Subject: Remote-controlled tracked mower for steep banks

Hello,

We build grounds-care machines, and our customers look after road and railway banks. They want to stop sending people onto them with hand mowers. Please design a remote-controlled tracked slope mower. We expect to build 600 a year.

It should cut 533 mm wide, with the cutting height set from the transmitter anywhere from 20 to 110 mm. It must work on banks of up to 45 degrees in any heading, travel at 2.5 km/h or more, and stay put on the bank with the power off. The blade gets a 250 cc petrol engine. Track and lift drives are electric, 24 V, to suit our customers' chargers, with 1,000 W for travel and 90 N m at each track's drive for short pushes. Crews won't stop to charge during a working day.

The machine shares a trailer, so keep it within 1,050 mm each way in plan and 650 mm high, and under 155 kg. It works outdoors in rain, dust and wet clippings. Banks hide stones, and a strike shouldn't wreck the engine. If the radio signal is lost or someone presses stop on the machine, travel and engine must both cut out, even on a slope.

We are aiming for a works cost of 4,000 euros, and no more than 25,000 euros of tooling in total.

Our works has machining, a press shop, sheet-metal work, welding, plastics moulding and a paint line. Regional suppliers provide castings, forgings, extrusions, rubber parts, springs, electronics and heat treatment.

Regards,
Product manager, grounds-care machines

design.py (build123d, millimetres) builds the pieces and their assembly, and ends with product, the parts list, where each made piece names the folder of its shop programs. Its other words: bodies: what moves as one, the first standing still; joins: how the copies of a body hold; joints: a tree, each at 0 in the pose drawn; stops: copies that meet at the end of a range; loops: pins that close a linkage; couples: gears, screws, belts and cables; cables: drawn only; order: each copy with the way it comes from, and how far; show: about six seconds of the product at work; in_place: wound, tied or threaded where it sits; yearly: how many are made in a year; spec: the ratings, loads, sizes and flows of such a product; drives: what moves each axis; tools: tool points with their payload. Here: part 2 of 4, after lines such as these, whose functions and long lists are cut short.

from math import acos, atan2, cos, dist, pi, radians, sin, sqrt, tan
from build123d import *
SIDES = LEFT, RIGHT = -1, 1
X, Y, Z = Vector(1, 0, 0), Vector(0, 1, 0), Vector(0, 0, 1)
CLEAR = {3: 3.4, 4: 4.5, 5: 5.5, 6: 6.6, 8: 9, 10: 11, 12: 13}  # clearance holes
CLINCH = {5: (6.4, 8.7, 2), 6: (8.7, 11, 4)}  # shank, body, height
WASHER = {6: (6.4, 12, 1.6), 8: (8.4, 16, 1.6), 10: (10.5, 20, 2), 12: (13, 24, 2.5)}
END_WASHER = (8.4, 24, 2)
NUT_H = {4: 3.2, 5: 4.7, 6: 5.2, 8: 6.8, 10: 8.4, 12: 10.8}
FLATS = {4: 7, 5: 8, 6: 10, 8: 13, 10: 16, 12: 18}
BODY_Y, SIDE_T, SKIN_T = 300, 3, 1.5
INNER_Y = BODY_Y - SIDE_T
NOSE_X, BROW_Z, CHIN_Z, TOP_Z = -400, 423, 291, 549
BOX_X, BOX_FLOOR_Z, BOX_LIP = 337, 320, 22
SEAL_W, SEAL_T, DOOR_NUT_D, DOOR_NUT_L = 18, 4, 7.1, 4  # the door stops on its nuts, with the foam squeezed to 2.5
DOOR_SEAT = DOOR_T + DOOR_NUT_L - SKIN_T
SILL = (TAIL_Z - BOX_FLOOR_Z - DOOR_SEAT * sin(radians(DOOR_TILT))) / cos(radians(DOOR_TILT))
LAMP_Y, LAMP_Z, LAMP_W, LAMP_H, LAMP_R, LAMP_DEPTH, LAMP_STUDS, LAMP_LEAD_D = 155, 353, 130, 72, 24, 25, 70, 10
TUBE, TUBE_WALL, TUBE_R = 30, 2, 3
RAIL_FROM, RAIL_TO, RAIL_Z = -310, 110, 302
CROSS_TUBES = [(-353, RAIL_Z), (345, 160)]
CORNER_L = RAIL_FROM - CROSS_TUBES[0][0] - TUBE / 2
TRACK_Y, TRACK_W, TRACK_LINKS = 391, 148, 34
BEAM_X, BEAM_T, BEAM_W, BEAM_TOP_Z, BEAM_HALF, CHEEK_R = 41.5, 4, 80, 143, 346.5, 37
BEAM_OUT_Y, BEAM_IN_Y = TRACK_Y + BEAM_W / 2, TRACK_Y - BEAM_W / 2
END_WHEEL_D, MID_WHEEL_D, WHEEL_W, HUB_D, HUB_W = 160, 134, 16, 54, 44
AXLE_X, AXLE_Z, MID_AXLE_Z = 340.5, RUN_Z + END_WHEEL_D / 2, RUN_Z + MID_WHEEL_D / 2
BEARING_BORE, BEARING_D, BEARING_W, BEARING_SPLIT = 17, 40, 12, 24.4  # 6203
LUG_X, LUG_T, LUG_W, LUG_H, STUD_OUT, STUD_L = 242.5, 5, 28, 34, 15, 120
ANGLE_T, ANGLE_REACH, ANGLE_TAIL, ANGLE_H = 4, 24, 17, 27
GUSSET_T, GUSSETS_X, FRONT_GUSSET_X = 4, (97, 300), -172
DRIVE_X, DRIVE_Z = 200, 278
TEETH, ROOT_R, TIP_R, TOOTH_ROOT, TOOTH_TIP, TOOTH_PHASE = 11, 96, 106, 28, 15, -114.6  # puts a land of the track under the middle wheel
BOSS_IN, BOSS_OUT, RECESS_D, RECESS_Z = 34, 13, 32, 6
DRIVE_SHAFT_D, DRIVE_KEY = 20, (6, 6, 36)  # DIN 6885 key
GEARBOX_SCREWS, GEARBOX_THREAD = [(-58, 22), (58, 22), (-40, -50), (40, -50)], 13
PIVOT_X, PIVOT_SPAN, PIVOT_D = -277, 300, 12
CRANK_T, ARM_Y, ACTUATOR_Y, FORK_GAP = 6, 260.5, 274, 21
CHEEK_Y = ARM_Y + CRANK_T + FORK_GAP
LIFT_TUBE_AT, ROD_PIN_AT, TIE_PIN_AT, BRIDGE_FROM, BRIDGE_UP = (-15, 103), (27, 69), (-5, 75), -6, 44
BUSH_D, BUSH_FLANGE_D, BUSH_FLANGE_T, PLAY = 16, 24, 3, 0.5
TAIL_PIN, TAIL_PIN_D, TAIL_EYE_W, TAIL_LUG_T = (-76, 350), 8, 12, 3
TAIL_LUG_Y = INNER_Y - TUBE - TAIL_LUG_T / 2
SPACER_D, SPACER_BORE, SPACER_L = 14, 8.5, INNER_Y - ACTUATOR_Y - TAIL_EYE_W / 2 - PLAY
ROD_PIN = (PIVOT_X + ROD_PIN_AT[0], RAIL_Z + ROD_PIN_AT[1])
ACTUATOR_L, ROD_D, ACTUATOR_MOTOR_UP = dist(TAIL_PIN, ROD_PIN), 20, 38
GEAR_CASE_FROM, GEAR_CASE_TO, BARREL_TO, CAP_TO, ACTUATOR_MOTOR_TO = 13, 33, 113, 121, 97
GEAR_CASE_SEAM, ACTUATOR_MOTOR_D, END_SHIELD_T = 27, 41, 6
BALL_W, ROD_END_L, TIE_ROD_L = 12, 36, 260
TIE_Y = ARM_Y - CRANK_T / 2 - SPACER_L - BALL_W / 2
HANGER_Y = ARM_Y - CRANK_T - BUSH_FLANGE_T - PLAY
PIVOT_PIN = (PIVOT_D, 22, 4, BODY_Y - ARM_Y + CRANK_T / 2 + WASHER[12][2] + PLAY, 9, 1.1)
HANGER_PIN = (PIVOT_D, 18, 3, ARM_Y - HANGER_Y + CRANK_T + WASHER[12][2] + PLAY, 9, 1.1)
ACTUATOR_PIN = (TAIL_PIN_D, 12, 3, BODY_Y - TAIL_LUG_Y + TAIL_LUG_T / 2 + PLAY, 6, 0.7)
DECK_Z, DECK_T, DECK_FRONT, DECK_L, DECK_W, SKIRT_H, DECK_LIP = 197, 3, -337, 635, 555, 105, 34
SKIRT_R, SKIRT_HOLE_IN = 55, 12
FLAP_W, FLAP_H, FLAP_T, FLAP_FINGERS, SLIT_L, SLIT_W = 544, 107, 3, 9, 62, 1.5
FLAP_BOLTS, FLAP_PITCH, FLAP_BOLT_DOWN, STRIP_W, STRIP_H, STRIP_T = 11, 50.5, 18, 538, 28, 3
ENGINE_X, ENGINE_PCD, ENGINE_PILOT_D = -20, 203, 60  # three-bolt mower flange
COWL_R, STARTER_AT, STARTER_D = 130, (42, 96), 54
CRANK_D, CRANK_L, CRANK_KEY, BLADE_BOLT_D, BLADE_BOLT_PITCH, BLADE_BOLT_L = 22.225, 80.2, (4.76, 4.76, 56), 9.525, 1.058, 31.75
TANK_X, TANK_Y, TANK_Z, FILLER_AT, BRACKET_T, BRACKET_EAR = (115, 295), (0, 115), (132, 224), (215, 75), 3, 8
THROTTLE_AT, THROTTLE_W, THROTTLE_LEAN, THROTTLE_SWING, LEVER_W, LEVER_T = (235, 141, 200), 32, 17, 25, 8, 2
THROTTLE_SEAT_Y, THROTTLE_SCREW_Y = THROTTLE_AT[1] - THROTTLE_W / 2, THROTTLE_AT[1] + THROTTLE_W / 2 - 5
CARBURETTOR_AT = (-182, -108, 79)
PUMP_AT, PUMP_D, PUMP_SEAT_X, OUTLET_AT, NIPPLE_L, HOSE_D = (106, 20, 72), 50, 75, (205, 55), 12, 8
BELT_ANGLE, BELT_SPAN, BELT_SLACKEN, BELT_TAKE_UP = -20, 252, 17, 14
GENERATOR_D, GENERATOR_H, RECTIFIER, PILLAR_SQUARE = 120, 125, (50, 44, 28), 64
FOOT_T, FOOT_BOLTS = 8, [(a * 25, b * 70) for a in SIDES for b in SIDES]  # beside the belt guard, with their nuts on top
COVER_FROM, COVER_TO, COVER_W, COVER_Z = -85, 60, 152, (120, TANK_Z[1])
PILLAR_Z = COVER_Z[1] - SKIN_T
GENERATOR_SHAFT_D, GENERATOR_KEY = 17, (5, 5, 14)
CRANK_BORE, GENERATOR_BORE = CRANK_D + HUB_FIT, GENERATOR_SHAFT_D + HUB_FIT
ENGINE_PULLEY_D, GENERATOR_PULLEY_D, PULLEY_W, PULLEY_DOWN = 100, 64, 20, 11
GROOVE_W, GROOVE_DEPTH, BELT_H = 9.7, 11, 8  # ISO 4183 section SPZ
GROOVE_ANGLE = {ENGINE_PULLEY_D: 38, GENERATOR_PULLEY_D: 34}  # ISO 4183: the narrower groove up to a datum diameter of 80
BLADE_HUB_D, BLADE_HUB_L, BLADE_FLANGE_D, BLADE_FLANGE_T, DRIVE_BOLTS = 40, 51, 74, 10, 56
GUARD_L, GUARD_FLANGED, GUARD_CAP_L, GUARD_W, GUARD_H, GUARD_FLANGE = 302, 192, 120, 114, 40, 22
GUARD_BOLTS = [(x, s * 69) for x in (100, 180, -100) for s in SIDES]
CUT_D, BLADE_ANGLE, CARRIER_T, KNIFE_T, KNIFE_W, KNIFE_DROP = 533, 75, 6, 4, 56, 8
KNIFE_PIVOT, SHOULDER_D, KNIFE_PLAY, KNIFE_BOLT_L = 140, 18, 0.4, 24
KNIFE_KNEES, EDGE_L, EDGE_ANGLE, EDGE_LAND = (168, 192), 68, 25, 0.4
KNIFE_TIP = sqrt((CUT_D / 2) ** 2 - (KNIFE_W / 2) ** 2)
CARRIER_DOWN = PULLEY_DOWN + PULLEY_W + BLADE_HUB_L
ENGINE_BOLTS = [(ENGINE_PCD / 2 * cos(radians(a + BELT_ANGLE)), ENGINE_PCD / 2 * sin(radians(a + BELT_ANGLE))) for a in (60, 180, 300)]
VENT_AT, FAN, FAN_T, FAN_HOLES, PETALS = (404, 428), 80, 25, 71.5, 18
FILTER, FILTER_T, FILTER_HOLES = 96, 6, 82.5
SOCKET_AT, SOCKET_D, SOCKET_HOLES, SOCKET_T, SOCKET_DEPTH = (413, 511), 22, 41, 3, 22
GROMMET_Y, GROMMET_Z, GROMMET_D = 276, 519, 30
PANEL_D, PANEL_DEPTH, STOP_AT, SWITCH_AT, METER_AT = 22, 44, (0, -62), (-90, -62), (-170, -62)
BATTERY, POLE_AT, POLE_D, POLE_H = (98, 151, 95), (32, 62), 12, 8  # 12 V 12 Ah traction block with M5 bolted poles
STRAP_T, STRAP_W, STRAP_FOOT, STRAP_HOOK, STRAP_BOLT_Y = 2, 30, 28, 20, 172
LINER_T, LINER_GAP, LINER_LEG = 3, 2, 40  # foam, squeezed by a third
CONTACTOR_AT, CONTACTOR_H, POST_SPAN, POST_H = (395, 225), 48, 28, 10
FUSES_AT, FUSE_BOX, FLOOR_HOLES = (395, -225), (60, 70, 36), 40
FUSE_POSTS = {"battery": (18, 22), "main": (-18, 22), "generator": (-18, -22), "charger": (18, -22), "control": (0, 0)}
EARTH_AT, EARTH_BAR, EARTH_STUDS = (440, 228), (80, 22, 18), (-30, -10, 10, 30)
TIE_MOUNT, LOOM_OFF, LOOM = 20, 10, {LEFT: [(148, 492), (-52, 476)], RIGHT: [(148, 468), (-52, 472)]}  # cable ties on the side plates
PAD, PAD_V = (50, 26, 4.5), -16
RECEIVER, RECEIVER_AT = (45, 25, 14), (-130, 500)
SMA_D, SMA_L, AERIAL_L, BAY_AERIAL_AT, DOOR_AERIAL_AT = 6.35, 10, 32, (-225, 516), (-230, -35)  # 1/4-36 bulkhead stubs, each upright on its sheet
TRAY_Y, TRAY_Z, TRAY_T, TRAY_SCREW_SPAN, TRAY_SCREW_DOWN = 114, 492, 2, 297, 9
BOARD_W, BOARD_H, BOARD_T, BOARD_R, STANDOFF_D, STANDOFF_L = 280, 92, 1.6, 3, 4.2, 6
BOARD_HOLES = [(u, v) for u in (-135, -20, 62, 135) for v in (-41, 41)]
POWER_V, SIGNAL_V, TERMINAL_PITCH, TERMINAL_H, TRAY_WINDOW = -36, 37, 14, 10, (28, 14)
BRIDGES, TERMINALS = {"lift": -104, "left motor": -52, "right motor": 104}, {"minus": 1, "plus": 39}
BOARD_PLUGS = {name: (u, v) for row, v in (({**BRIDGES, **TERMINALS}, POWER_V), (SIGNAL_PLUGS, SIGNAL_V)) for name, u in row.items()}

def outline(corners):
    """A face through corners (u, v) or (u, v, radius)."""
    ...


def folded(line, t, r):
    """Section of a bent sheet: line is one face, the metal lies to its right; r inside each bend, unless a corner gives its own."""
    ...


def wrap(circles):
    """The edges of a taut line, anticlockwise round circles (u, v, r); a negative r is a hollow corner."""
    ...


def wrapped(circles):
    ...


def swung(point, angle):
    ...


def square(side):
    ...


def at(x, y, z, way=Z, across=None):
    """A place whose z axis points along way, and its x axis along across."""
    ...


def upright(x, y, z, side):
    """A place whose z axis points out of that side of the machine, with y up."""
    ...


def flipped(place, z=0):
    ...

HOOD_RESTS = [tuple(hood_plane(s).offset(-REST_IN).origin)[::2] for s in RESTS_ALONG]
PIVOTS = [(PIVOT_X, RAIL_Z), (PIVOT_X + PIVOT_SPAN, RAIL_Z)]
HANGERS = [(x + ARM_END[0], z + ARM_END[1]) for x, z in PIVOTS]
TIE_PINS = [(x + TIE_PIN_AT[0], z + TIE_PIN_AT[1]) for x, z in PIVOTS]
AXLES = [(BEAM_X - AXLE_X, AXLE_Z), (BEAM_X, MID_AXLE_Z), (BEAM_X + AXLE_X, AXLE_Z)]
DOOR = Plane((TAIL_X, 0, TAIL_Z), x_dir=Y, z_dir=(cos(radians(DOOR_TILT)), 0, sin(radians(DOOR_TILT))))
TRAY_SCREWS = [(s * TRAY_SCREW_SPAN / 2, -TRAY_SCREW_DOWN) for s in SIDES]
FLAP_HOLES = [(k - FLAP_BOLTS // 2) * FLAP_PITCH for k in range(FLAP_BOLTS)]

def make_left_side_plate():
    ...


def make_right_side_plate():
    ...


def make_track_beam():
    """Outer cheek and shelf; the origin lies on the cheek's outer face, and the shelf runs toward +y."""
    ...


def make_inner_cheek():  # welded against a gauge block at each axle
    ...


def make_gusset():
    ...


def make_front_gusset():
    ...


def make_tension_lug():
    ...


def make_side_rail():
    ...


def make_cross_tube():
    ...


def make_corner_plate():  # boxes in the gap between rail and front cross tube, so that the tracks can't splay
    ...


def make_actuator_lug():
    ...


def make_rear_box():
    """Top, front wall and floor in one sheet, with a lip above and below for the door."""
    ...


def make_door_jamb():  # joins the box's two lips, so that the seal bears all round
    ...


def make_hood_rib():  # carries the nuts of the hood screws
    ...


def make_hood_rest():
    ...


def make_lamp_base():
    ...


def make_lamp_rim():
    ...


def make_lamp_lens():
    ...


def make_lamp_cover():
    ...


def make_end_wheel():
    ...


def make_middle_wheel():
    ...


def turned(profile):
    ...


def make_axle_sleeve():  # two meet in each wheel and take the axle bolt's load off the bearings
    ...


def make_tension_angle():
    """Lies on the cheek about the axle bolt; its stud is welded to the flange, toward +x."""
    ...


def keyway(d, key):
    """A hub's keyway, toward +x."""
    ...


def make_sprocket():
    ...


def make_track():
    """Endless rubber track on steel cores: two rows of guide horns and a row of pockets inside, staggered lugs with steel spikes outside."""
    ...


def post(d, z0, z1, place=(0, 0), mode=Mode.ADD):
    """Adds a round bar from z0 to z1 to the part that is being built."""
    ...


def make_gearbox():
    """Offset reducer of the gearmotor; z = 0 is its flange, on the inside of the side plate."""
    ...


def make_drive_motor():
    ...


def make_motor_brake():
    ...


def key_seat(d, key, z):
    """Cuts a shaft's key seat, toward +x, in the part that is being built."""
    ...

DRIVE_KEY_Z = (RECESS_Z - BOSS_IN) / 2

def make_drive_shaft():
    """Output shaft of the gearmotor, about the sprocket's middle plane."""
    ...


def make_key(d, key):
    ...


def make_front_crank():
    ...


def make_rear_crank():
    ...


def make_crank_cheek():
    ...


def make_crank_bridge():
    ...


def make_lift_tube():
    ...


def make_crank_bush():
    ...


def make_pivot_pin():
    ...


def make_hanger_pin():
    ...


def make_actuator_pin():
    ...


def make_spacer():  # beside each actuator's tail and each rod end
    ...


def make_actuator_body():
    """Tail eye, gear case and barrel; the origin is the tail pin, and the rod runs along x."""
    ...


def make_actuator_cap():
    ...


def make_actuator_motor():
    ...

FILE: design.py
def make_actuator_end_shield():
    with BuildPart() as shield:
        with Locations(Plane.YZ):
            post(ACTUATOR_MOTOR_D, ACTUATOR_MOTOR_TO - END_SHIELD_T, ACTUATOR_MOTOR_TO, (0, ACTUATOR_MOTOR_UP))
            fillet(shield.edges().sort_by(Axis.X)[-1], 2)
            post(13, ACTUATOR_MOTOR_TO, ACTUATOR_MOTOR_TO + 4, (0, ACTUATOR_MOTOR_UP))
    return shield.part


def make_actuator_rod():
    with BuildPart() as rod:
        with Locations(Plane.YZ):
            post(ROD_D, ACTUATOR_L - 120, ACTUATOR_L + 9)
        chamfer(rod.edges().sort_by(Axis.X)[-1], 1.5)
        with Locations(at(ACTUATOR_L, 0, 0, Y)):
            Hole(4.05)
    return rod.part


def make_rod_end():
    """ISO 12240-4 rod end, M8 female, its shank along +x."""
    with BuildPart() as eye:
        Cylinder(12, 9)
        with Locations(Plane.YZ):
            post(12.5, 10, ROD_END_L)
            post(8, ROD_END_L - 20, ROD_END_L, mode=Mode.SUBTRACT)
        Sphere(7.95, mode=Mode.SUBTRACT)
    return eye.part


def make_rod_end_ball():
    with BuildPart() as ball:
        Sphere(7.9)
        Box(20, 20, BALL_W, mode=Mode.INTERSECT)
        Hole(4.02)
    return ball.part


# ======== Deck and blade

def make_deck():
    """A pan with two skirts and two lips; the origin is on its top face, on the crankshaft's axis."""
    front, half, bend = DECK_FRONT - ENGINE_X, DECK_W / 2, 2 * DECK_T
    rear, gap = front + DECK_L, bend + 1
    with BuildPart() as deck:
        skirts = folded([(-half, -SKIRT_H), (-half, 0), (half, 0), (half, -SKIRT_H)], DECK_T, DECK_T)
        extrude(Plane.YZ.offset(front + gap) * skirts, amount=DECK_L - 2 * gap)
        with Locations((front + DECK_L / 2, 0, -(SKIRT_H + gap) / 2)), GridLocations(0, DECK_W - DECK_T, 1, 2):  # the corners close below the bends
            Box(DECK_L, DECK_T, SKIRT_H - gap)
        fillet(deck.edges().filter_by(Axis.Y).group_by(Axis.Z)[0], SKIRT_R)
        lips = folded([(front, -DECK_LIP), (front, 0), (rear, 0), (rear, -DECK_LIP)], DECK_T, DECK_T)
        extrude(Plane.XZ * lips, amount=half - gap, both=True)
        with Locations((front + DECK_L / 2, 0, -(DECK_LIP + gap) / 2)), GridLocations(DECK_L - DECK_T, 0, 2, 1):
            Box(DECK_T, DECK_W - 2 * DECK_T - 1, DECK_LIP - gap)
        with Locations(*[at(0, y, -FLAP_BOLT_DOWN, X) for y in FLAP_HOLES], at(front + SKIRT_HOLE_IN, 0, -FLAP_BOLT_DOWN, Y)):
            Hole(CLEAR[6] / 2)
        with BuildSketch():
            Circle(ENGINE_PILOT_D / 2 + 0.25)
            with Locations(*ENGINE_BOLTS):
                Circle(CLEAR[8] / 2)
            with Locations(Rot(0, 0, BELT_ANGLE)), Locations(*GUARD_BOLTS):
                Circle(CLINCH[6][0] / 2)
            with Locations(Rot(0, 0, BELT_ANGLE) * Pos(BELT_SPAN + (BELT_TAKE_UP - BELT_SLACKEN) / 2, 0)):
                SlotCenterToCenter(BELT_SLACKEN + BELT_TAKE_UP, GENERATOR_PULLEY_D + 4)
                with Locations(*FOOT_BOLTS):
                    SlotCenterToCenter(BELT_SLACKEN + BELT_TAKE_UP, CLEAR[8])
        extrude(amount=-DECK_T, mode=Mode.SUBTRACT)
    return deck.part


def make_hanger():
    foot = DECK_Z - HANGERS[0][1]
    with BuildPart() as hanger:
        with BuildSketch():
            add(outline([(-32, foot), (32, foot), (32, foot + 6, 3), (0, 27, 16), (-32, foot + 6, 3)]))
            Circle(PIVOT_D / 2 + 0.1, mode=Mode.SUBTRACT)
        extrude(amount=CRANK_T / 2, both=True)
    return hanger.part


FLAP_TOP = FLAP_BOLT_DOWN - 2
FLAP_SLITS = [(k / FLAP_FINGERS - 0.5) * FLAP_W for k in range(1, FLAP_FINGERS)]


def make_flap():
    """Slit rubber curtain, about its row of bolts."""
    with BuildPart() as flap:
        with BuildSketch():
            with Locations((0, FLAP_TOP - FLAP_H / 2)):
                RectangleRounded(FLAP_W, FLAP_H, 2)
            with Locations(*[(u, FLAP_TOP - FLAP_H) for u in FLAP_SLITS]):
                SlotOverall(2 * SLIT_L, SLIT_W, rotation=90, mode=Mode.SUBTRACT)
            with Locations(*[(u, 0) for u in FLAP_HOLES]):
                Circle(CLEAR[6] / 2, mode=Mode.SUBTRACT)
        extrude(amount=FLAP_T)
    return flap.part


def make_flap_strip():
    with BuildPart() as strip:
        with BuildSketch():
            RectangleRounded(STRIP_W, STRIP_H, 2)
            with Locations(*[(u, 0) for u in FLAP_HOLES]):
                Circle(CLEAR[6] / 2, mode=Mode.SUBTRACT)
        extrude(amount=STRIP_T)
    return strip.part


def guard_half(length, flanged, bolts):
    """The belt's guard is split across the blade hub, so that both halves come off with the blade in place."""
    half, gap, joint = GUARD_W / 2, 2 * SKIN_T + 0.5, 0.5
    mirrored = lambda line: folded(line + [(-u, v) for u, v in line[::-1]], SKIN_T, SKIN_T)
    wall, floor = SKIN_T - half, SKIN_T - GUARD_H
    with BuildPart() as guard:
        extrude(Plane.YZ.offset(joint) * mirrored([(wall, -gap), (wall, floor)]), amount=length - gap - joint)
        extrude(Plane.YZ.offset(joint) * mirrored([(-half - GUARD_FLANGE, 0), (wall, 0), (wall, floor)]), amount=min(flanged, length - gap) - joint)
        extrude(Plane.XZ * folded([(length, -3), (length, -GUARD_H), (joint, -GUARD_H)], SKIN_T, SKIN_T), amount=half - gap, both=True)
        Hole(BLADE_HUB_D / 2 + 3)
        with Locations(*bolts):
            Hole(CLEAR[6] / 2)
    return guard.part


def make_belt_guard():
    return guard_half(GUARD_L, GUARD_FLANGED, [(u, v) for u, v in GUARD_BOLTS if u > 0])


def make_guard_cap():
    return guard_half(GUARD_CAP_L, GUARD_CAP_L, [(-u, v) for u, v in GUARD_BOLTS if u < 0])


def pulley_profile(d, bore):
    floor, r = GROOVE_W / 2 - GROOVE_DEPTH * tan(radians(GROOVE_ANGLE[d] / 2)), d / 2
    half = [(bore / 2, PULLEY_W / 2 - 0.5), (bore / 2 + 0.5, PULLEY_W / 2), (r - 0.5, PULLEY_W / 2), (r, PULLEY_W / 2 - 0.5), (r, GROOVE_W / 2), (r - GROOVE_DEPTH, floor)]
    return half + [(u, -v) for u, v in half[::-1]]


def pulley(d, bore, key):
    with BuildPart() as wheel:
        revolve(Plane.XZ * outline(pulley_profile(d, bore)), Axis.Z)
        extrude(keyway(bore, key), amount=PULLEY_W, both=True, mode=Mode.SUBTRACT)
    return wheel.part


def make_engine_pulley():
    return pulley(ENGINE_PULLEY_D, CRANK_BORE, CRANK_KEY)


def make_generator_pulley():
    return pulley(GENERATOR_PULLEY_D, GENERATOR_BORE, GENERATOR_KEY)


def make_belt():
    path = wrap([(0, 0, ENGINE_PULLEY_D / 2), (BELT_SPAN, 0, GENERATOR_PULLEY_D / 2)])
    foot = GROOVE_W / 2 - BELT_H * tan(radians(GROOVE_ANGLE[ENGINE_PULLEY_D] / 2))
    start = Plane(path[0] @ 0, x_dir=Z, z_dir=path[0] % 0)
    with BuildPart() as belt:
        sweep(start * outline([(-GROOVE_W / 2, 0), (GROOVE_W / 2, 0), (foot, -BELT_H), (-foot, -BELT_H)]), Wire(path))
    return belt.part


BLADE_HUB_PROFILE = [(CRANK_BORE / 2, 0), (BLADE_FLANGE_D / 2 - 0.5, 0), (BLADE_FLANGE_D / 2, 0.5), (BLADE_FLANGE_D / 2, BLADE_FLANGE_T),
                     (BLADE_HUB_D / 2 + 2, BLADE_FLANGE_T), (BLADE_HUB_D / 2, BLADE_FLANGE_T + 2), (BLADE_HUB_D / 2, BLADE_HUB_L - 0.5),
                     (BLADE_HUB_D / 2 - 0.5, BLADE_HUB_L), (CRANK_BORE / 2 + 0.5, BLADE_HUB_L), (CRANK_BORE / 2, BLADE_HUB_L - 0.5)]


def make_blade_hub():
    with BuildPart() as hub:
        revolve(Plane.XZ * outline(BLADE_HUB_PROFILE), Axis.Z)
        extrude(keyway(CRANK_BORE, CRANK_KEY), amount=BLADE_HUB_L, mode=Mode.SUBTRACT)
        with GridLocations(DRIVE_BOLTS, 0, 2, 1):
            Hole(4)
    return hub.part


def make_blade_carrier():
    with BuildPart() as carrier:
        with BuildSketch():
            add(wrapped([(KNIFE_PIVOT, 0, 24), (0, 0, 48), (-KNIFE_PIVOT, 0, 24), (0, 0, 48)]))
            Circle(10 / 2, mode=Mode.SUBTRACT)
            with GridLocations(2 * KNIFE_PIVOT, 0, 2, 1):
                Circle(12.2 / 2, mode=Mode.SUBTRACT)
            with GridLocations(DRIVE_BOLTS, 0, 2, 1):
                Circle(8.5 / 2, mode=Mode.SUBTRACT)
        extrude(amount=-CARRIER_T)
    return carrier.part


KNIFE_EDGE_Z = -KNIFE_DROP - KNIFE_T


def knife_blank():
    with BuildPart() as blank:
        section = folded([(KNIFE_PIVOT - KNIFE_W / 2, 0), (KNIFE_KNEES[0], 0), (KNIFE_KNEES[1], -KNIFE_DROP), (KNIFE_TIP, -KNIFE_DROP)], KNIFE_T, 2 * KNIFE_T)
        extrude(Plane.XZ * section, amount=KNIFE_W / 2, both=True)
        fillet(blank.edges().filter_by(Axis.Z).group_by(Axis.X)[0], KNIFE_W / 2 - 2)
        with Locations((KNIFE_PIVOT, 0)):
            Hole(SHOULDER_D / 2 + 0.15)
    return blank.part


def make_knife():
    """Flung out by its own weight, it folds back from a stone. Cranked so that its edge runs below the bolt heads; the blade turns clockwise from above."""
    rise = KNIFE_T / tan(radians(EDGE_ANGLE))
    bevel = outline([(-KNIFE_W / 2, KNIFE_EDGE_Z + EDGE_LAND), (rise - KNIFE_W / 2, KNIFE_EDGE_Z + EDGE_LAND + KNIFE_T), (-KNIFE_W / 2, KNIFE_EDGE_Z + EDGE_LAND + KNIFE_T)])
    with BuildPart() as knife:
        add(knife_blank())
        extrude(Plane.YZ.offset(KNIFE_TIP) * bevel, amount=-EDGE_L, mode=Mode.SUBTRACT)
    return knife.part


def make_knife_bolt():  # its shoulder is drawn tight against the carrier and leaves the knife free
    with BuildPart() as bolt:
        post(SHOULDER_D, 0, KNIFE_T + KNIFE_PLAY)
        with BuildSketch(Plane.XY.offset(KNIFE_T + KNIFE_PLAY)):
            RegularPolygon(27 / 2, 6, major_radius=False)
        extrude(amount=5)
        revolve(shank(12, KNIFE_BOLT_L), Axis.Z)
    return bolt.part


def make_blade_bolt():
    with BuildPart() as bolt:
        with BuildSketch():
            RegularPolygon(14.3 / 2, 6, major_radius=False)
        extrude(amount=6)
        revolve(shank(BLADE_BOLT_D, BLADE_BOLT_L), Axis.Z)
    return bolt.part


# ======== Engine and generator, bought complete; their origin is on the deck's top face

def make_engine_block():
    with BuildPart() as block:
        revolve(Plane.XZ * outline([(0, -6), (ENGINE_PILOT_D / 2, -6), (ENGINE_PILOT_D / 2, 0), (112, 0), (112, 10, 3), (88, 12, 5), (94, 60, 20), (90, 135), (0, 135)]), Axis.Z)
        for place in ENGINE_BOLTS:
            post(20, 0, 26, place)
            post(8, 0, 20, place, Mode.SUBTRACT)
        with BuildSketch(Plane.YZ.offset(-70)):  # cylinder and head
            with Locations((0, 78)):
                RectangleRounded(84, 84, 20)
        extrude(amount=-145)
        for k in range(12):  # cooling fins
            with BuildSketch(Plane.YZ.offset(-104 - 9 * k)):
                with Locations((0, 78)):
                    RectangleRounded(118, 112, 18)
            extrude(amount=-3)
        with Locations(Plane.YZ):
            post(26, -205, -160, (-70, 82))  # intake stub
            post(30, -205, -170, (68, 78))  # exhaust stub
        post(STARTER_D, 30, 135, STARTER_AT)
        post(20, 30, 135, (45, -92))  # oil filler
        post(25.2, -6, 100, mode=Mode.SUBTRACT)
    return block.part


def make_valve_cover():
    with BuildPart() as cover:
        with BuildSketch(Plane.YZ.offset(-215)):
            with Locations((0, 78)):
                RectangleRounded(84, 78, 14)
        extrude(amount=-22, taper=6)
        fillet(cover.edges().group_by(Axis.X)[0], 4)
        with Locations(Plane.YZ):
            for u, v in square(56):
                post(10, -241, -230, (u, v + 78))
    return cover.part


def cowl_outline():
    return wrapped([(0, 0, COWL_R), (-150, 52, 42), (-150, -52, 42)])


def make_engine_shroud():
    """Blower housing, with the air filter on its left and the muffler's shield on its right."""
    with BuildPart() as shroud:
        extrude(Plane.XY.offset(135) * cowl_outline(), amount=48)
        for side, length, foot in ((LEFT, 150, 96), (RIGHT, 130, 36)):
            with BuildSketch(Plane.XY.offset(foot)):
                with Locations((-135, side * 138)):
                    RectangleRounded(length, 76, 18)
            extrude(amount=154 - foot)
            with Locations((-150, side * 96, 144.5)):
                Box(50, 24, 19)
        fillet(shroud.edges().group_by(Axis.Z)[0], 8)
        with Locations(*[(-135 + 14 * k, 176, 95) for k in range(-3, 4)]):  # slots of the heat shield
            Box(6, 8, 70, mode=Mode.SUBTRACT)
        with Locations(Plane.XZ):
            post(26, -100, -83, (-182, 78))
            for x in (-180, -90):  # the filter lid's screws
                post(12, 176, 180, (x, 125))
        post(30, 86, 136, (86, -72))  # solenoid that holds off the flywheel brake
        with PolarLocations(COWL_R, 2, start_angle=70, angular_range=220, endpoint=True), Locations(at(0, 0, 172, X)):  # the housing's screws
            Cylinder(6, 8)
    return shroud.part


def make_carburettor():
    x, y, z = CARBURETTOR_AT
    with BuildPart() as carburettor:
        with Locations(CARBURETTOR_AT):
            Box(40, 50, 34)
        fillet(carburettor.edges().filter_by(Axis.Y), 6)
        post(44, z - 45, z - 17, (x, y))  # float bowl and its drain screw
        fillet(carburettor.edges().sort_by(Axis.Z)[0], 6)
        post(10, z - 50, z - 45, (x, y))
    return carburettor.part


def make_fuel_pump():  # worked by the crankcase's pulses; it feeds the carburettor when a slope lifts that above the tank
    x, y, z = PUMP_AT
    with BuildPart() as pump:
        with Locations(Plane.YZ):
            post(PUMP_D, PUMP_SEAT_X, x + HOSE_D, (y, z))
        fillet(pump.edges().sort_by(Axis.X)[-1], 3)
        with Locations(Plane.YZ):  # inlet
            post(HOSE_D, x, x + HOSE_D + NIPPLE_L, (y, z))
        with Locations(Plane.XZ):  # outlet
            post(HOSE_D, -y, PUMP_D / 2 + NIPPLE_L - y, (x, z))
        add(make_engine_block(), mode=Mode.SUBTRACT)
    return pump.part


def make_engine_cowl():
    with BuildPart() as cowl:
        extrude(Plane.XY.offset(183) * cowl_outline(), amount=52, taper=8)
        fillet(cowl.edges().group_by(Axis.Z)[-1], 14)
    return cowl.part


def make_recoil_starter():
    with BuildPart() as recoil:
        revolve(Plane.XZ * outline([(0, 235), (84, 235), (76, 260, 10), (0, 262)]), Axis.Z)
        with Locations((0, 0, 260)), PolarLocations(58, 24):
            Box(30, 6, 12, mode=Mode.SUBTRACT)
    return recoil.part


def make_fuel_tank():
    """On the right only, so that neither tank nor filler lies over the generator."""
    with BuildPart() as tank:
        with BuildSketch(Plane.XY.offset(TANK_Z[0])):
            with Locations((TANK_X[0], TANK_Y[0])):
                RectangleRounded(TANK_X[1] - TANK_X[0], TANK_Y[1] - TANK_Y[0], 20, align=Align.MIN)
        extrude(amount=TANK_Z[1] - TANK_Z[0])
        fillet(tank.edges().filter_by(Plane.XY), 10)
        extrude(Plane.XY.offset(130) * cowl_outline(), amount=100, mode=Mode.SUBTRACT)
        post(52, TANK_Z[1], TANK_Z[1] + 14, FILLER_AT)
        post(HOSE_D, TANK_Z[0] - NIPPLE_L, TANK_Z[0], OUTLET_AT)
    return tank.part


def make_tank_bracket():  # carries the tank and the throttle control
    x, _, z = THROTTLE_AT
    with BuildPart() as bracket:
        with BuildSketch(Plane.XY.offset(TANK_Z[0])):
            add(outline([(60, TANK_Y[0]), (TANK_X[1] - 10, TANK_Y[0], 15), (TANK_X[1] - 10, THROTTLE_SEAT_Y, 5), (150, THROTTLE_SEAT_Y, 30), (60, 60)]))
            Circle(90.4, mode=Mode.SUBTRACT)
            with Locations(OUTLET_AT):
                Circle(HOSE_D, mode=Mode.SUBTRACT)
        extrude(amount=-BRACKET_T)
        with BuildSketch(Plane.XZ.offset(-THROTTLE_SEAT_Y)):
            add(outline([(x - 30, TANK_Z[0]), (x + 30, TANK_Z[0]), (x + 20, z + 16, 10), (x - 20, z + 16, 10)]))
            with Locations((x, z)):
                Circle(3, mode=Mode.SUBTRACT)
        extrude(amount=BRACKET_EAR)
    return bracket.part


def make_starter_handle():  # the recoil starter's grip, at rest against its housing
    with BuildPart() as handle:
        with Locations(Plane.YZ):
            post(12, 81.5, 100, (0, 247))
        with Locations((104, 0, 247)):
            Box(14, 64, 16)
        fillet(handle.edges().filter_by(Axis.Y), 5)
        add(make_recoil_starter(), mode=Mode.SUBTRACT)
    return handle.part


def make_throttle_housing():
    """Quadrant of the throttle and choke control, about its pivot; the ends of its slot stop the lever."""
    apex, reach = -LEVER_W / 2 / sin(radians(THROTTLE_SWING)), 60
    with BuildPart() as housing:
        with BuildSketch(Plane.XZ):
            add(outline([(-43, -36, 8), (47, -36, 8), (47, 9, 10), (19, 30, 20), (-21, 30, 20), (-43, 9, 10)]))
            Circle(CLEAR[6] / 2, mode=Mode.SUBTRACT)
        extrude(amount=THROTTLE_W / 2, both=True)
        fillet(housing.faces().sort_by(Axis.Y)[-1].outer_wire().edges(), 4)
        with BuildSketch(Plane.XZ):
            add(outline([(0, apex), *[(s * reach * tan(radians(THROTTLE_SWING)), apex + reach) for s in (1, -1)]]))
            Circle(11.5)
            Circle(6, mode=Mode.SUBTRACT)
        extrude(amount=LEVER_T / 2 + 0.2, both=True, mode=Mode.SUBTRACT)
        with Locations(Plane.XZ):
            post(15, -THROTTLE_W, THROTTLE_AT[1] - THROTTLE_SCREW_Y, mode=Mode.SUBTRACT)
    return housing.part


def make_throttle_lever():
    with BuildPart() as lever:
        with Locations((0, 0, 67)):
            Cylinder(9, 60, rotation=(90, 0, 0))
        fillet(lever.edges().filter_by(GeomType.CIRCLE), 4)
        with Locations((0, 0, 53)):
            Cone(6, 8.5, 22)
        with BuildSketch(Plane.XZ):
            Circle(11)
            Rectangle(LEVER_W, 44, align=(Align.CENTER, Align.MIN))
            Circle(6.05, mode=Mode.SUBTRACT)
        extrude(amount=LEVER_T / 2, both=True)
    return lever.part


CRANK_KEY_Z = -(PULLEY_DOWN + CRANK_L) / 2

def make_crankshaft():
    with BuildPart() as shaft:
        post(CRANK_D, -CRANK_L, -PULLEY_DOWN)
        chamfer(shaft.edges().sort_by(Axis.Z)[0], 0.8)
        post(25, -PULLEY_DOWN, 99.8)
        post(BLADE_BOLT_D, -CRANK_L, 30 - CRANK_L, mode=Mode.SUBTRACT)
        key_seat(CRANK_D, CRANK_KEY, CRANK_KEY_Z)
    return shaft.part


def make_generator():
    with BuildPart() as generator:
        post(GENERATOR_D, 0, GENERATOR_H)
        chamfer(generator.edges().sort_by(Axis.Z)[-1], 8)
        with Locations((0, 0, 65)), PolarLocations(GENERATOR_D / 2, 20, start_angle=9):
            Box(10, 7, 70, mode=Mode.SUBTRACT)
        with Locations((0, 0, GENERATOR_H + RECTIFIER[2] / 2)):  # rectifier and regulator
            Box(*RECTIFIER)
        extrude(wrapped([(*FOOT_BOLTS[k], 14) for k in (0, 2, 3, 1)]), amount=FOOT_T, dir=Z)
        post(22.2, 0, 100, mode=Mode.SUBTRACT)
        for place in FOOT_BOLTS:
            post(CLEAR[8], 0, FOOT_T, place, Mode.SUBTRACT)
            post(12, 0, 3, place, Mode.SUBTRACT)
        for place in square(PILLAR_SQUARE):
            post(12, GENERATOR_H, PILLAR_Z, place)
            post(6, PILLAR_Z - 16, PILLAR_Z, place, Mode.SUBTRACT)
    return generator.part


def make_generator_cover():
    """Keeps rain and spilt petrol off the generator, and its heat off the tank; open at both ends and below."""
    (foot, top), half = COVER_Z, COVER_W / 2
    with BuildPart() as cover:
        section = folded([(-half, foot), (-half, top), (half, top), (half, foot)], SKIN_T, SKIN_T)
        extrude(Plane.YZ.offset(COVER_FROM) * section, amount=COVER_TO - COVER_FROM)
        fillet(cover.edges().filter_by(Axis.Y).group_by(Axis.Z)[0], 8)
        with Locations(*[swung(place, BELT_ANGLE) for place in square(PILLAR_SQUARE)]):
            Hole(CLEAR[6] / 2)
    return cover.part


PULLEY_Z, GENERATOR_END = -PULLEY_DOWN - PULLEY_W / 2, -PULLEY_DOWN - PULLEY_W


def make_generator_shaft():
    with BuildPart() as shaft:
        post(GENERATOR_SHAFT_D, GENERATOR_END + 0.5, -PULLEY_DOWN)
        chamfer(shaft.edges().sort_by(Axis.Z)[0], 0.5)
        post(22, -PULLEY_DOWN, 99.8)
        post(8, GENERATOR_END, GENERATOR_END + 22, mode=Mode.SUBTRACT)
        key_seat(GENERATOR_SHAFT_D, GENERATOR_KEY, PULLEY_Z)
    return shaft.part


# ======== Electrics

def make_battery():
    with BuildPart() as battery:
        with BuildSketch():
            RectangleRounded(*BATTERY[:2], 4)
        extrude(amount=BATTERY[2])
        fillet(battery.edges().filter_by(Plane.XY), 2.5)
        for s in SIDES:
            post(POLE_D, BATTERY[2], BATTERY[2] + POLE_H, (POLE_AT[0], s * POLE_AT[1]))
    return battery.part


def make_battery_strap():
    half, top = BATTERY[1] + LINER_GAP + STRAP_T, BATTERY[2] + LINER_GAP + STRAP_T
    with BuildPart() as strap:
        hat = [(-half - STRAP_FOOT, STRAP_T), (-half, STRAP_T), (-half, top)]
        extrude(Plane.YZ * folded(hat + [(-u, v) for u, v in hat[::-1]], STRAP_T, STRAP_T), amount=STRAP_W / 2, both=True)
        back = BATTERY[0] / 2 + STRAP_T + 0.8
        hook = Plane.XZ * folded([(0, top), (back, top), (back, top - STRAP_HOOK)], STRAP_T, STRAP_T)
        for s in SIDES:
            extrude(Pos(0, s * BATTERY[1] / 2) * hook, amount=STRAP_W / 2, both=True)
        with GridLocations(0, 2 * STRAP_BOLT_Y, 1, 2):
            Hole(CLINCH[6][0] / 2)
    return strap.part


def make_strap_liner():
    half, top = BATTERY[1] + LINER_GAP, BATTERY[2] + LINER_GAP
    with BuildPart() as liner:
        section = folded([(-half, top - LINER_LEG), (-half, top), (half, top), (half, top - LINER_LEG)], LINER_T, 1)
        extrude(Plane.YZ * section, amount=STRAP_W / 2, both=True)
    return liner.part


def make_thermal_pad():  # leads a bridge's heat into the tray and the box's wall
    with BuildPart() as pad:
        Box(*PAD, align=(Align.CENTER, Align.CENTER, Align.MIN))
    return pad.part


def make_fuse_box():
    with BuildPart() as box:
        with BuildSketch():
            RectangleRounded(*FUSE_BOX[:2], 5)
        extrude(amount=FUSE_BOX[2])
        for place in FUSE_POSTS.values():
            post(6, FUSE_BOX[2], FUSE_BOX[2] + POST_H, place)
        for s in SIDES:
            post(5, 0, 12, (s * FLOOR_HOLES / 2, 0), Mode.SUBTRACT)
    return box.part


def make_earth_bar():
    with BuildPart() as bar:
        with BuildSketch():
            RectangleRounded(*EARTH_BAR[:2], 4)
        extrude(amount=EARTH_BAR[2])
        for u in EARTH_STUDS:
            post(6, EARTH_BAR[2], EARTH_BAR[2] + POST_H, (u, 0))
        for s in SIDES:
            post(5, 0, 12, (s * FLOOR_HOLES / 2, 0), Mode.SUBTRACT)
    return bar.part


def make_cable_tie():
    with BuildPart() as tie:
        Box(TIE_MOUNT, TIE_MOUNT, 2, align=(Align.CENTER, Align.CENTER, Align.MIN))
        with BuildSketch(Plane.YZ), Locations((0, LOOM_OFF)):
            Circle(LOOM_OFF - 1)
            Circle(LOOM_OFF - 2.5, mode=Mode.SUBTRACT)
        extrude(amount=2.4, both=True)
    return tie.part


def make_board_tray():
    with BuildPart() as tray:
        with BuildSketch():
            RectangleRounded(BOARD_W + 6, BOARD_H + 2, 4)
            with Locations((0, -TRAY_SCREW_DOWN)):
                SlotCenterToCenter(TRAY_SCREW_SPAN, 22)
            with Locations(*TRAY_SCREWS):
                Circle(CLINCH[5][0] / 2, mode=Mode.SUBTRACT)
            with Locations(*BOARD_HOLES):
                Circle(STANDOFF_D / 2, mode=Mode.SUBTRACT)
            with Locations(*[BOARD_PLUGS[name] for name in (*BRIDGES, *TERMINALS)]):  # clear of the power plugs' long pins
                RectangleRounded(*TRAY_WINDOW, 3, mode=Mode.SUBTRACT)
        extrude(amount=TRAY_T)
    return tray.part


def make_control_board():
    with BuildPart() as board:
        with BuildSketch():
            RectangleRounded(BOARD_W, BOARD_H, BOARD_R)
            with Locations(*BOARD_HOLES):
                Circle(1.6, mode=Mode.SUBTRACT)
        extrude(amount=BOARD_T)
    return board.part


def make_contactor():
    with BuildPart() as contactor:
        with BuildSketch():
            RectangleRounded(FLOOR_HOLES + 16, 40, 6)
        extrude(amount=CONTACTOR_H)
        for s in SIDES:
            post(6, CONTACTOR_H, CONTACTOR_H + POST_H, (s * POST_SPAN / 2, 0))
            post(5, 0, 12, (s * FLOOR_HOLES / 2, 0), Mode.SUBTRACT)
    return contactor.part


def make_receiver():
    with BuildPart() as receiver:
        with BuildSketch():
            RectangleRounded(*RECEIVER[:2], 3)
        extrude(amount=RECEIVER[2])
    return receiver.part


def make_aerial():
    return turned([(0, -SMA_L), (SMA_D / 2, -SMA_L), (SMA_D / 2, 0), (5, 0), (5, 4), (4, 5), (4, AERIAL_L, 3), (0, AERIAL_L)])


def make_fan():
    with BuildPart() as fan:
        with BuildSketch():
            RectangleRounded(FAN, FAN, 4)
            Circle(FAN / 2 - 2, mode=Mode.SUBTRACT)
            Circle(16)
            with PolarLocations(27, 7):
                Rectangle(24, 2.5, rotation=15)
            with Locations(*square(FAN_HOLES)):
                Circle(CLEAR[4] / 2, mode=Mode.SUBTRACT)
        extrude(amount=FAN_T)
    return fan.part


def make_air_filter():
    with BuildPart() as frame:
        with BuildSketch():
            RectangleRounded(FILTER, FILTER, 3)
        extrude(amount=FILTER_T / 2)
        with BuildSketch():
            RectangleRounded(FILTER - 14, FILTER - 14, 12)
        extrude(amount=FILTER_T)
        with GridLocations(4.6, 0, 15, 1):
            Box(2.4, FILTER - 28, 3 * FILTER_T, mode=Mode.SUBTRACT)
        with Locations(*square(FILTER_HOLES)):
            Hole(CLEAR[4] / 2)
    return frame.part


def make_charging_socket():
    with BuildPart() as socket:
        extrude(wrapped([(SOCKET_HOLES / 2, 0, 6), (0, 0, 15), (-SOCKET_HOLES / 2, 0, 6), (0, 0, 15)]), amount=SOCKET_T)
        with BuildSketch(Plane.XY.offset(SOCKET_T)):  # spring cap
            RectangleRounded(30, 24, 4)
        extrude(amount=7)
        with Locations((0, 14, SOCKET_T + 2)):
            Cylinder(3.5, 28, rotation=(0, 90, 0))
        post(SOCKET_D, -SOCKET_DEPTH, 0)
        with GridLocations(SOCKET_HOLES, 0, 2, 1):
            Hole(CLEAR[4] / 2)
    return socket.part


def panel_unit(head):
    """A unit for a 22 mm panel hole (IEC 60947-5-1), with that head above the panel."""
    return turned([(0, -PANEL_DEPTH), (10, -PANEL_DEPTH), (10, -14), (PANEL_D / 2, -14), (PANEL_D / 2, 0), *head])


def make_stop_button():  # in a collar that takes a knock in reversing
    return panel_unit([(24, 0), (28, 24), (26, 24), (22.5, 3), (15, 3), (15, 9), (9, 9), (9, 17), (20, 17), (20, 28, 7), (0, 29)])


def make_main_switch():
    return panel_unit([(15, 0), (15, 6, 1), (5, 6), (4, 22, 2), (0, 22)])


def make_voltmeter():
    return panel_unit([(15, 0), (15, 8, 2), (0, 8)])


def make_grommet():
    r = GROMMET_D / 2
    return turned([(r - 2, -2.5), (r + 4, -2.5, 1), (r + 4, 0), (r, 0), (r, SKIN_T), (r + 1, SKIN_T), (r + 1, SKIN_T + 1), (r - 1, SKIN_T + 4), (r - 2, SKIN_T + 4)])


# ======== Standard parts

def make_ring(bore, outside, height):
    with BuildPart() as ring:
        post(outside, 0, height)
        Hole(bore / 2)
    return ring.part


def hexagon(d, height):
    """Adds a chamfered hexagon for thread size d to the part that is being built."""
    r, edge = FLATS[d] / 2, FLATS[d] * 0.062
    with BuildSketch() as flats:
        RegularPolygon(r, 6, major_radius=False)
    extrude(flats.sketch, amount=height)
    crown = outline([(0, 0), (r, 0), (1.16 * r, edge), (1.16 * r, height - edge), (r, height), (0, height)])
    return revolve(Plane.XZ * crown, Axis.Z, mode=Mode.INTERSECT)


def shank(d, length):
    return Plane.XZ * outline([(0, 0), (0, -length), (d / 2 - 0.5, -length), (d / 2, 0.5 - length), (d / 2, 0)])


def make_bolt(d, length):
    with BuildPart() as bolt:
        hexagon(d, {6: 4, 8: 5.3, 10: 6.4, 12: 7.5}[d])
        revolve(shank(d, length), Axis.Z)
    return bolt.part


def make_carriage_bolt(d, length):
    with BuildPart() as bolt:
        revolve(Plane.XZ * outline([(0, 0), (1.25 * d, 0), (1.25 * d, 1), (0.6 * d, 0.55 * d, d), (0, 0.55 * d)]), Axis.Z)
        Box(d, d, 0.6 * d, align=(Align.CENTER, Align.CENTER, Align.MAX))
        revolve(shank(d, length), Axis.Z)
    return bolt.part


def make_nut(d, insert=0):
    with BuildPart() as nut:
        hexagon(d, NUT_H[d])
        if insert:
            with Locations((0, 0, NUT_H[d])):
                Cone(0.47 * FLATS[d], 0.4 * FLATS[d], insert, align=(Align.CENTER, Align.CENTER, Align.MIN))
        Hole(d / 2)
    return nut.part


def make_screw(d, length):
    head, high = {3: (5.6, 2.4), 4: (8, 3.1), 5: (9.5, 3.7), 6: (12, 4.6)}[d]
    with BuildPart() as screw:
        revolve(Plane.XZ * outline([(0, 0), (head / 2, 0), (head / 2, high, high / 2), (0, high)]), Axis.Z)
        revolve(shank(d, length), Axis.Z)
        with Locations((0, 0, high)):
            for angle in (0, 90):
                Box(head / 2, d / 5, high, rotation=(0, 0, angle), mode=Mode.SUBTRACT)
    return screw.part


def make_rod(d, length):
    with BuildPart() as rod:
        revolve(shank(d, length), Axis.Z)
    return rod.part


def make_clinch_nut(d):
    neck, body, high = CLINCH[d]
    return turned([(d / 2, -0.9), (neck / 2, -0.9), (neck / 2, 0), (body / 2, 0), (body / 2, high), (d / 2, high)])


def make_clip(groove, outside, t):
    with BuildPart() as clip:
        with BuildSketch():
            Circle(outside / 2)
            Circle(groove / 2, mode=Mode.SUBTRACT)
            Rectangle(outside, 0.82 * groove, align=(Align.MIN, Align.CENTER), mode=Mode.SUBTRACT)
        extrude(amount=t)
    return clip.part


# ======== Places of the copies

ENGINE = Pos(ENGINE_X, 0, DECK_Z)
BLADE = ENGINE * Rot(0, 0, BLADE_ANGLE)
BELT_LINE = ENGINE * Rot(0, 0, BELT_ANGLE)
GENERATOR = BELT_LINE * Pos(BELT_SPAN, 0)
CARRIER = BLADE * Pos(0, 0, -CARRIER_DOWN)
KNIVES = [CARRIER * Rot(0, 0, a) * Pos(0, 0, -CARRIER_T) for a in (0, 180)]
KNIFE_PIVOTS = [p * Pos(KNIFE_PIVOT, 0) for p in KNIVES]
FEET = [GENERATOR * Pos(*q) for q in FOOT_BOLTS]
THROTTLE = ENGINE * Pos(*THROTTLE_AT)
FLAPS = [at(DECK_FRONT, 0, DECK_Z - FLAP_BOLT_DOWN, -X, -Y), at(DECK_FRONT + DECK_L, 0, DECK_Z - FLAP_BOLT_DOWN, X, Y)]
FLAP_BOLT_PLACES = [flap * Pos(u, 0) for flap in FLAPS for u in FLAP_HOLES]
LAMPS = [at(NOSE_X, s * LAMP_Y, LAMP_Z, -X, -Y) for s in SIDES]
WHEELS = [at(x, s * TRACK_Y, z, Y * s) for s in SIDES for x, z in AXLES]
WHEEL_FACES = [face for wheel in WHEELS for face in (wheel, flipped(wheel))]
# Each tensioner: on a cheek at an end axle, z off the cheek, x toward the beam's middle.
TENSIONERS = [at(x, s * TRACK_Y + face * s * BEAM_W / 2, z, Y * (face * s), X * way)
              for s in SIDES for (x, z), way in ((AXLES[0], 1), (AXLES[2], -1)) for face in (1, -1)]
AXLE_GRIPS = [BEAM_W / 2 + ANGLE_T * (k != 1) for s in SIDES for k in range(3)]
LUG_REACH = AXLE_X - LUG_X
GEARMOTORS = [upright(DRIVE_X, s * INNER_Y, DRIVE_Z, s) for s in SIDES]
SPROCKETS = [upright(DRIVE_X, s * TRACK_Y, DRIVE_Z, s) for s in SIDES]
SPROCKETS[1] *= Rot(0, 0, 180 - 2 * TOOTH_PHASE)  # turned to mesh like the left one
ROD_WAY = Vector(ROD_PIN[0] - TAIL_PIN[0], 0, ROD_PIN[1] - TAIL_PIN[1]).normalized()
ACTUATORS = [at(TAIL_PIN[0], s * ACTUATOR_Y, TAIL_PIN[1], Vector(ROD_WAY.Z, 0, -ROD_WAY.X), ROD_WAY) for s in SIDES]
PIVOT_PINS = [at(x, s * BODY_Y, z, Y * s, -Z) for s in SIDES for x, z in PIVOTS]
HANGER_PINS = [at(x, s * (HANGER_Y - CRANK_T / 2), z, Y * -s, -Z) for s in SIDES for x, z in HANGERS]
ACTUATOR_PINS = [at(TAIL_PIN[0], s * BODY_Y, TAIL_PIN[1], Y * s, -Z) for s in SIDES]
ROD_BOLTS = [at(ROD_PIN[0], s * (CHEEK_Y + CRANK_T / 2), ROD_PIN[1], Y * s) for s in SIDES]
TIE_BOLTS = [at(x, s * (TIE_Y - BALL_W / 2), z, Y * -s) for s in SIDES for x, z in TIE_PINS]
ROD_ENDS = [at(x, s * TIE_Y, z, Y, X * way) for s in SIDES for (x, z), way in zip(TIE_PINS, (1, -1))]
VENTS = [upright(VENT_AT[0], s * BODY_Y, VENT_AT[1], s) for s in SIDES]
SOCKET = upright(SOCKET_AT[0], -BODY_Y, SOCKET_AT[1], LEFT)
FILTER_SCREWS = [VENTS[0] * Pos(u, v, FILTER_T / 2) for u, v in square(FILTER_HOLES)] + [SOCKET * Pos(s * SOCKET_HOLES / 2, 0, SOCKET_T) for s in SIDES]
FAN_SCREWS = [VENTS[1] * Pos(u, v) for u, v in square(FAN_HOLES)]
PANEL_UNITS = [DOOR.location * Pos(u, v) for u, v in (STOP_AT, SWITCH_AT, METER_AT)]
AERIALS = [at(BOX_X, *BAY_AERIAL_AT, -X), DOOR.location * Pos(*DOOR_AERIAL_AT)]
FLOOR_Z = BOX_FLOOR_Z + SKIN_T


def on_side(x, y, z):
    """For a plate drawn in x and z as it is seen from the left."""
    return at(x, y, z, -Y, X)


if __name__ == "__main__":
    beam, cheek, rail, cross_tube = make_track_beam(), make_inner_cheek(), make_side_rail(), make_cross_tube()
    rib, front_rib, lug, tail_lug, corner = make_gusset(), make_front_gusset(), make_tension_lug(), make_actuator_lug(), make_corner_plate()
    end_wheel, middle_wheel, sleeve, angle = make_end_wheel(), make_middle_wheel(), make_axle_sleeve(), make_tension_angle()
    outer_ring, inner_ring = make_ring(BEARING_SPLIT + 0.1, BEARING_D, BEARING_W), make_ring(BEARING_BORE, BEARING_SPLIT, BEARING_W)
    sprocket, track, gearbox, motor, brake, shaft = make_sprocket(), make_track(), make_gearbox(), make_drive_motor(), make_motor_brake(), make_drive_shaft()
    front_crank, rear_crank, crank_cheek, bridge, bush = make_front_crank(), make_rear_crank(), make_crank_cheek(), make_crank_bridge(), make_crank_bush()
    pivot_pin, hanger_pin, tail_pin, spacer, hanger = make_pivot_pin(), make_hanger_pin(), make_actuator_pin(), make_spacer(), make_hanger()
    barrel, cap, lift_motor, rod = make_actuator_body(), make_actuator_cap(), make_actuator_motor(), make_actuator_rod()
    rod_end, ball, tie_rod, stud = make_rod_end(), make_rod_end_ball(), make_rod(8, TIE_ROD_L), make_rod(10, STUD_L)
    flap, strip, knife, hood_rib, battery, grommet = make_flap(), make_flap_strip(), make_knife(), make_hood_rib(), make_battery(), make_grommet()
    lamp_base, lamp_rim, lamp_lens, drive_key = make_lamp_base(), make_lamp_rim(), make_lamp_lens(), make_key(DRIVE_SHAFT_D, DRIVE_KEY)
    lamp_cover, end_shield, hood_rest, jamb, thermal_pad = make_lamp_cover(), make_actuator_end_shield(), make_hood_rest(), make_door_jamb(), make_thermal_pad()
    knife_bolt, foot_bolt, aerial, aerial_nut, door_nut = make_knife_bolt(), make_carriage_bolt(8, 25), make_aerial(), make_ring(SMA_D, 9, 3), make_ring(5, DOOR_NUT_D, DOOR_NUT_L)
    washer = {d: make_ring(*WASHER[d]) for d in WASHER}
    end_washer, panel_nut, standoff = make_ring(*END_WASHER), make_ring(PANEL_D, 29, 8), make_ring(3, STANDOFF_D, STANDOFF_L)
    lock_nut = {d: make_nut(d, insert) for d, insert in {4: 1.8, 5: 1.5, 6: 1.8, 8: 2.4, 12: 3.6}.items()}
    nut, clinch = {d: make_nut(d) for d in (8, 10)}, {d: make_clinch_nut(d) for d in CLINCH}
    bolt = {size: make_bolt(*size) for size in [(6, 12), (6, 20), (8, 16), (8, 20), (8, 45), (12, 110)]}
    screw = {size: make_screw(*size) for size in [(3, 6), (4, 12), (4, 35), (5, 8), (5, 10), (6, 12), (6, 35)]}
    big_clip, small_clip, cable_tie = make_clip(9, 18.5, 1.1), make_clip(6, 12, 0.7), make_cable_tie()
    clip_on = lambda place, pin: flipped(place, -pin[3] - 0.05)
    assembly = Compound(children=[
        Pos(0, SIDE_T / 2 - BODY_Y) * make_left_side_plate(),  # Left side plate-1
        Pos(0, BODY_Y - SIDE_T / 2) * make_right_side_plate(),  # Right side plate-1
        *[at(BEAM_X, s * BEAM_OUT_Y, AXLE_Z, Z, X * -s) * beam for s in SIDES],  # Track beam
        *[Pos(BEAM_X, s * (BEAM_IN_Y + BEAM_T / 2), AXLE_Z) * cheek for s in SIDES],  # Inner cheek
        *[at(x, s * BODY_Y, BEAM_TOP_Z, X * s, Y * s) * rib for s in SIDES for x in GUSSETS_X],  # Gusset
        *[at(FRONT_GUSSET_X, s * BODY_Y, BEAM_TOP_Z, X * s, Y * s) * front_rib for s in SIDES],  # Front gusset
        *[p * at(LUG_REACH, 0, 0, X, Z) * lug for p in TENSIONERS],  # Tension lug
        *[Pos(RAIL_FROM, s * (INNER_Y - TUBE / 2), RAIL_Z) * rail for s in SIDES],  # Side rail
        *[on_side(TAIL_PIN[0], s * TAIL_LUG_Y, TAIL_PIN[1]) * tail_lug for s in SIDES],  # Actuator lug
        *[at(x, -INNER_Y, z, X, Y) * cross_tube for x, z in CROSS_TUBES],  # Cross tube
        *[on_side(RAIL_FROM - CORNER_L / 2, s * (INNER_Y - TUBE + GUSSET_T / 2), RAIL_Z) * corner for s in SIDES],  # Corner plate
        make_rear_box(),  # Rear box-1
        *[DOOR.location * Pos(s * (INNER_Y - BOX_LIP / 2), -SILL / 2, -DOOR_SEAT) * jamb for s in SIDES],  # Door jamb
        *[upright(x, s * INNER_Y, z, -s) * hood_rest for s in SIDES for x, z in HOOD_RESTS],  # Hood rest

        *[p * end_wheel for k, p in enumerate(WHEELS) if k % 3 != 1],  # End wheel
        *[p * middle_wheel for p in WHEELS[1::3]],  # Middle wheel
        *[p * Pos(0, 0, HUB_W / 2 - BEARING_W) * outer_ring for p in WHEEL_FACES],  # Bearing outer ring
        *[p * Pos(0, 0, HUB_W / 2 - BEARING_W) * inner_ring for p in WHEEL_FACES],  # Bearing inner ring
        *[p * sleeve for p in WHEEL_FACES],  # Axle sleeve
        *[p * angle for p in TENSIONERS],  # Tension angle
        *[p * at(ANGLE_REACH, 0, STUD_OUT, -X) * stud for p in TENSIONERS],  # Tension stud
        *[p * at(LUG_REACH + way * LUG_T / 2, 0, STUD_OUT, X * way) * nut[10] for p in TENSIONERS for way in (-1, 1)],  # Tension nut
        *[p * Pos(0, 0, AXLE_GRIPS[k // 2]) * washer[12] for k, p in enumerate(WHEEL_FACES)],  # Axle washer
        *[p * Pos(0, 0, grip + WASHER[12][2]) * bolt[12, 110] for p, grip in zip(WHEELS, AXLE_GRIPS)],  # Axle bolt
        *[flipped(p, -grip - WASHER[12][2]) * lock_nut[12] for p, grip in zip(WHEELS, AXLE_GRIPS)],  # Axle nut
        *[p * gearbox for p in GEARMOTORS],  # Gearbox
        *[p * motor for p in GEARMOTORS],  # Drive motor
        *[p * brake for p in GEARMOTORS],  # Motor brake
        *[p * shaft for p in SPROCKETS],  # Drive shaft
        *[p * Pos(u, v, SIDE_T) * washer[8] for p in GEARMOTORS for u, v in GEARBOX_SCREWS],  # Gearbox washer
        *[p * Pos(u, v, SIDE_T + WASHER[8][2]) * bolt[8, 16] for p in GEARMOTORS for u, v in GEARBOX_SCREWS],  # Gearbox bolt
        *[p * Pos(0, 0, DRIVE_KEY_Z) * drive_key for p in SPROCKETS],  # Drive key
        *[p * sprocket for p in SPROCKETS],  # Sprocket
        *[p * Pos(0, 0, RECESS_Z) * end_washer for p in (*SPROCKETS, flipped(GENERATOR, GENERATOR_END + RECESS_Z))],  # End washer
        *[p * Pos(0, 0, RECESS_Z + END_WASHER[2]) * bolt[8, 20] for p in (*SPROCKETS, flipped(GENERATOR, GENERATOR_END + RECESS_Z))],  # End bolt
        *[Pos(0, s * TRACK_Y) * track for s in SIDES],  # Track

        *[on_side(PIVOT_X, s * ARM_Y, RAIL_Z) * front_crank for s in SIDES],  # Front crank
        *[on_side(PIVOT_X + PIVOT_SPAN, s * ARM_Y, RAIL_Z) * rear_crank for s in SIDES],  # Rear crank
        *[on_side(PIVOT_X, s * CHEEK_Y, RAIL_Z) * crank_cheek for s in SIDES],  # Crank cheek
        *[Pos(PIVOT_X + BRIDGE_FROM, s * ACTUATOR_Y, RAIL_Z + BRIDGE_UP) * bridge for s in SIDES],  # Crank bridge
        on_side(PIVOT_X + LIFT_TUBE_AT[0], 0, RAIL_Z + LIFT_TUBE_AT[1]) * make_lift_tube(),  # Lift tube-1
        *[at(x, s * (ARM_Y + way * CRANK_T / 2), z, Y * (s * way)) * bush for s in SIDES for k in (0, 1) for (x, z), way in ((PIVOTS[k], 1), (HANGERS[k], -1))],  # Crank bush
        *[p * pivot_pin for p in PIVOT_PINS],  # Pivot pin
        *[p * hanger_pin for p in HANGER_PINS],  # Hanger pin
        *[p * Pos(0, 0, PLAY / 2 - pin[3]) * washer[12] for places, pin in ((PIVOT_PINS, PIVOT_PIN), (HANGER_PINS, HANGER_PIN)) for p in places],  # Pin washer
        *[clip_on(p, pin) * big_clip for places, pin in ((PIVOT_PINS, PIVOT_PIN), (HANGER_PINS, HANGER_PIN)) for p in places],  # Pin clip
        *[p * barrel for p in ACTUATORS],  # Actuator body
        *[p * cap for p in ACTUATORS],  # Actuator cap
        *[p * lift_motor for p in ACTUATORS],  # Actuator motor
        *[p * end_shield for p in ACTUATORS],  # Actuator end shield
        *[p * rod for p in ACTUATORS],  # Actuator rod
        *[p * tail_pin for p in ACTUATOR_PINS],  # Actuator pin
        *[flipped(p, -z) * spacer for places, z in ((ACTUATOR_PINS, SIDE_T), (TIE_BOLTS, BALL_W)) for p in places],  # Spacer
        *[clip_on(p, ACTUATOR_PIN) * small_clip for p in ACTUATOR_PINS],  # Actuator clip
        *[p * bolt[8, 45] for p in ROD_BOLTS],  # Rod bolt
        *[flipped(p, -2 * CRANK_T - FORK_GAP) * lock_nut[8] for p in ROD_BOLTS],  # Rod nut
        *[p * bolt[8, 45] for p in TIE_BOLTS],  # Tie bolt
        *[flipped(p, -CRANK_T - SPACER_L - BALL_W) * lock_nut[8] for p in TIE_BOLTS],  # Tie lock nut
        *[p * rod_end for p in ROD_ENDS],  # Rod end
        *[p * ball for p in ROD_ENDS],  # Rod end ball
        *[p * at(ROD_END_L, 0, 0, X) * nut[8] for p in ROD_ENDS],  # Tie jam nut
        *[p * at((PIVOT_SPAN - TIE_ROD_L) / 2, 0, 0, -X) * tie_rod for p in ROD_ENDS[::2]],  # Tie rod

        ENGINE * make_deck(),  # Deck-1
        *[on_side(x, s * HANGER_Y, z) * hanger for s in SIDES for x, z in HANGERS],  # Hanger
        *[p * flap for p in FLAPS],  # Flap

        *[p * Pos(0, 0, FLAP_T) * strip for p in FLAPS],  # Flap strip
        *[p * Pos(0, 0, FLAP_T + STRIP_T) * washer[6] for p in FLAP_BOLT_PLACES],  # Flap washer
        *[p * Pos(0, 0, FLAP_T + STRIP_T + WASHER[6][2]) * bolt[6, 20] for p in FLAP_BOLT_PLACES],  # Flap bolt
        *[flipped(p, -DECK_T) * lock_nut[6] for p in FLAP_BOLT_PLACES],  # Flap nut
        ENGINE * make_engine_block(),  # Engine block-1
        ENGINE * make_valve_cover(),  # Valve cover-1
        ENGINE * make_engine_shroud(),  # Engine shroud-1
        ENGINE * make_engine_cowl(),  # Engine cowl-1
        ENGINE * make_recoil_starter(),  # Recoil starter-1
        ENGINE * make_fuel_tank(),  # Fuel tank-1
        ENGINE * make_tank_bracket(),  # Tank bracket-1
        ENGINE * make_carburettor(),  # Carburettor-1
        ENGINE * make_fuel_pump(),  # Fuel pump-1
        ENGINE * Rot(0, 0, 90) * make_starter_handle(),  # Starter handle-1
        THROTTLE * make_throttle_housing(),  # Throttle housing-1
        THROTTLE * Rot(0, THROTTLE_LEAN, 0) * make_throttle_lever(),  # Throttle lever-1
        THROTTLE * at(0, THROTTLE_SCREW_Y - THROTTLE_AT[1], 0, Y) * screw[6, 35],  # Throttle screw-1
        BLADE * make_crankshaft(),  # Crankshaft-1
        GENERATOR * make_generator(),  # Generator-1
        GENERATOR * make_generator_shaft(),  # Generator shaft-1
        *[flipped(ENGINE * Pos(*q), -DECK_T) * washer[8] for q in ENGINE_BOLTS],  # Mounting washer
        *[flipped(ENGINE * Pos(*q), -DECK_T - WASHER[8][2]) * bolt[8, 20] for q in ENGINE_BOLTS],  # Mounting bolt
        *[flipped(p, -DECK_T) * foot_bolt for p in FEET],  # Foot bolt
        *[p * Pos(0, 0, FOOT_T) * washer[8] for p in FEET],  # Foot washer
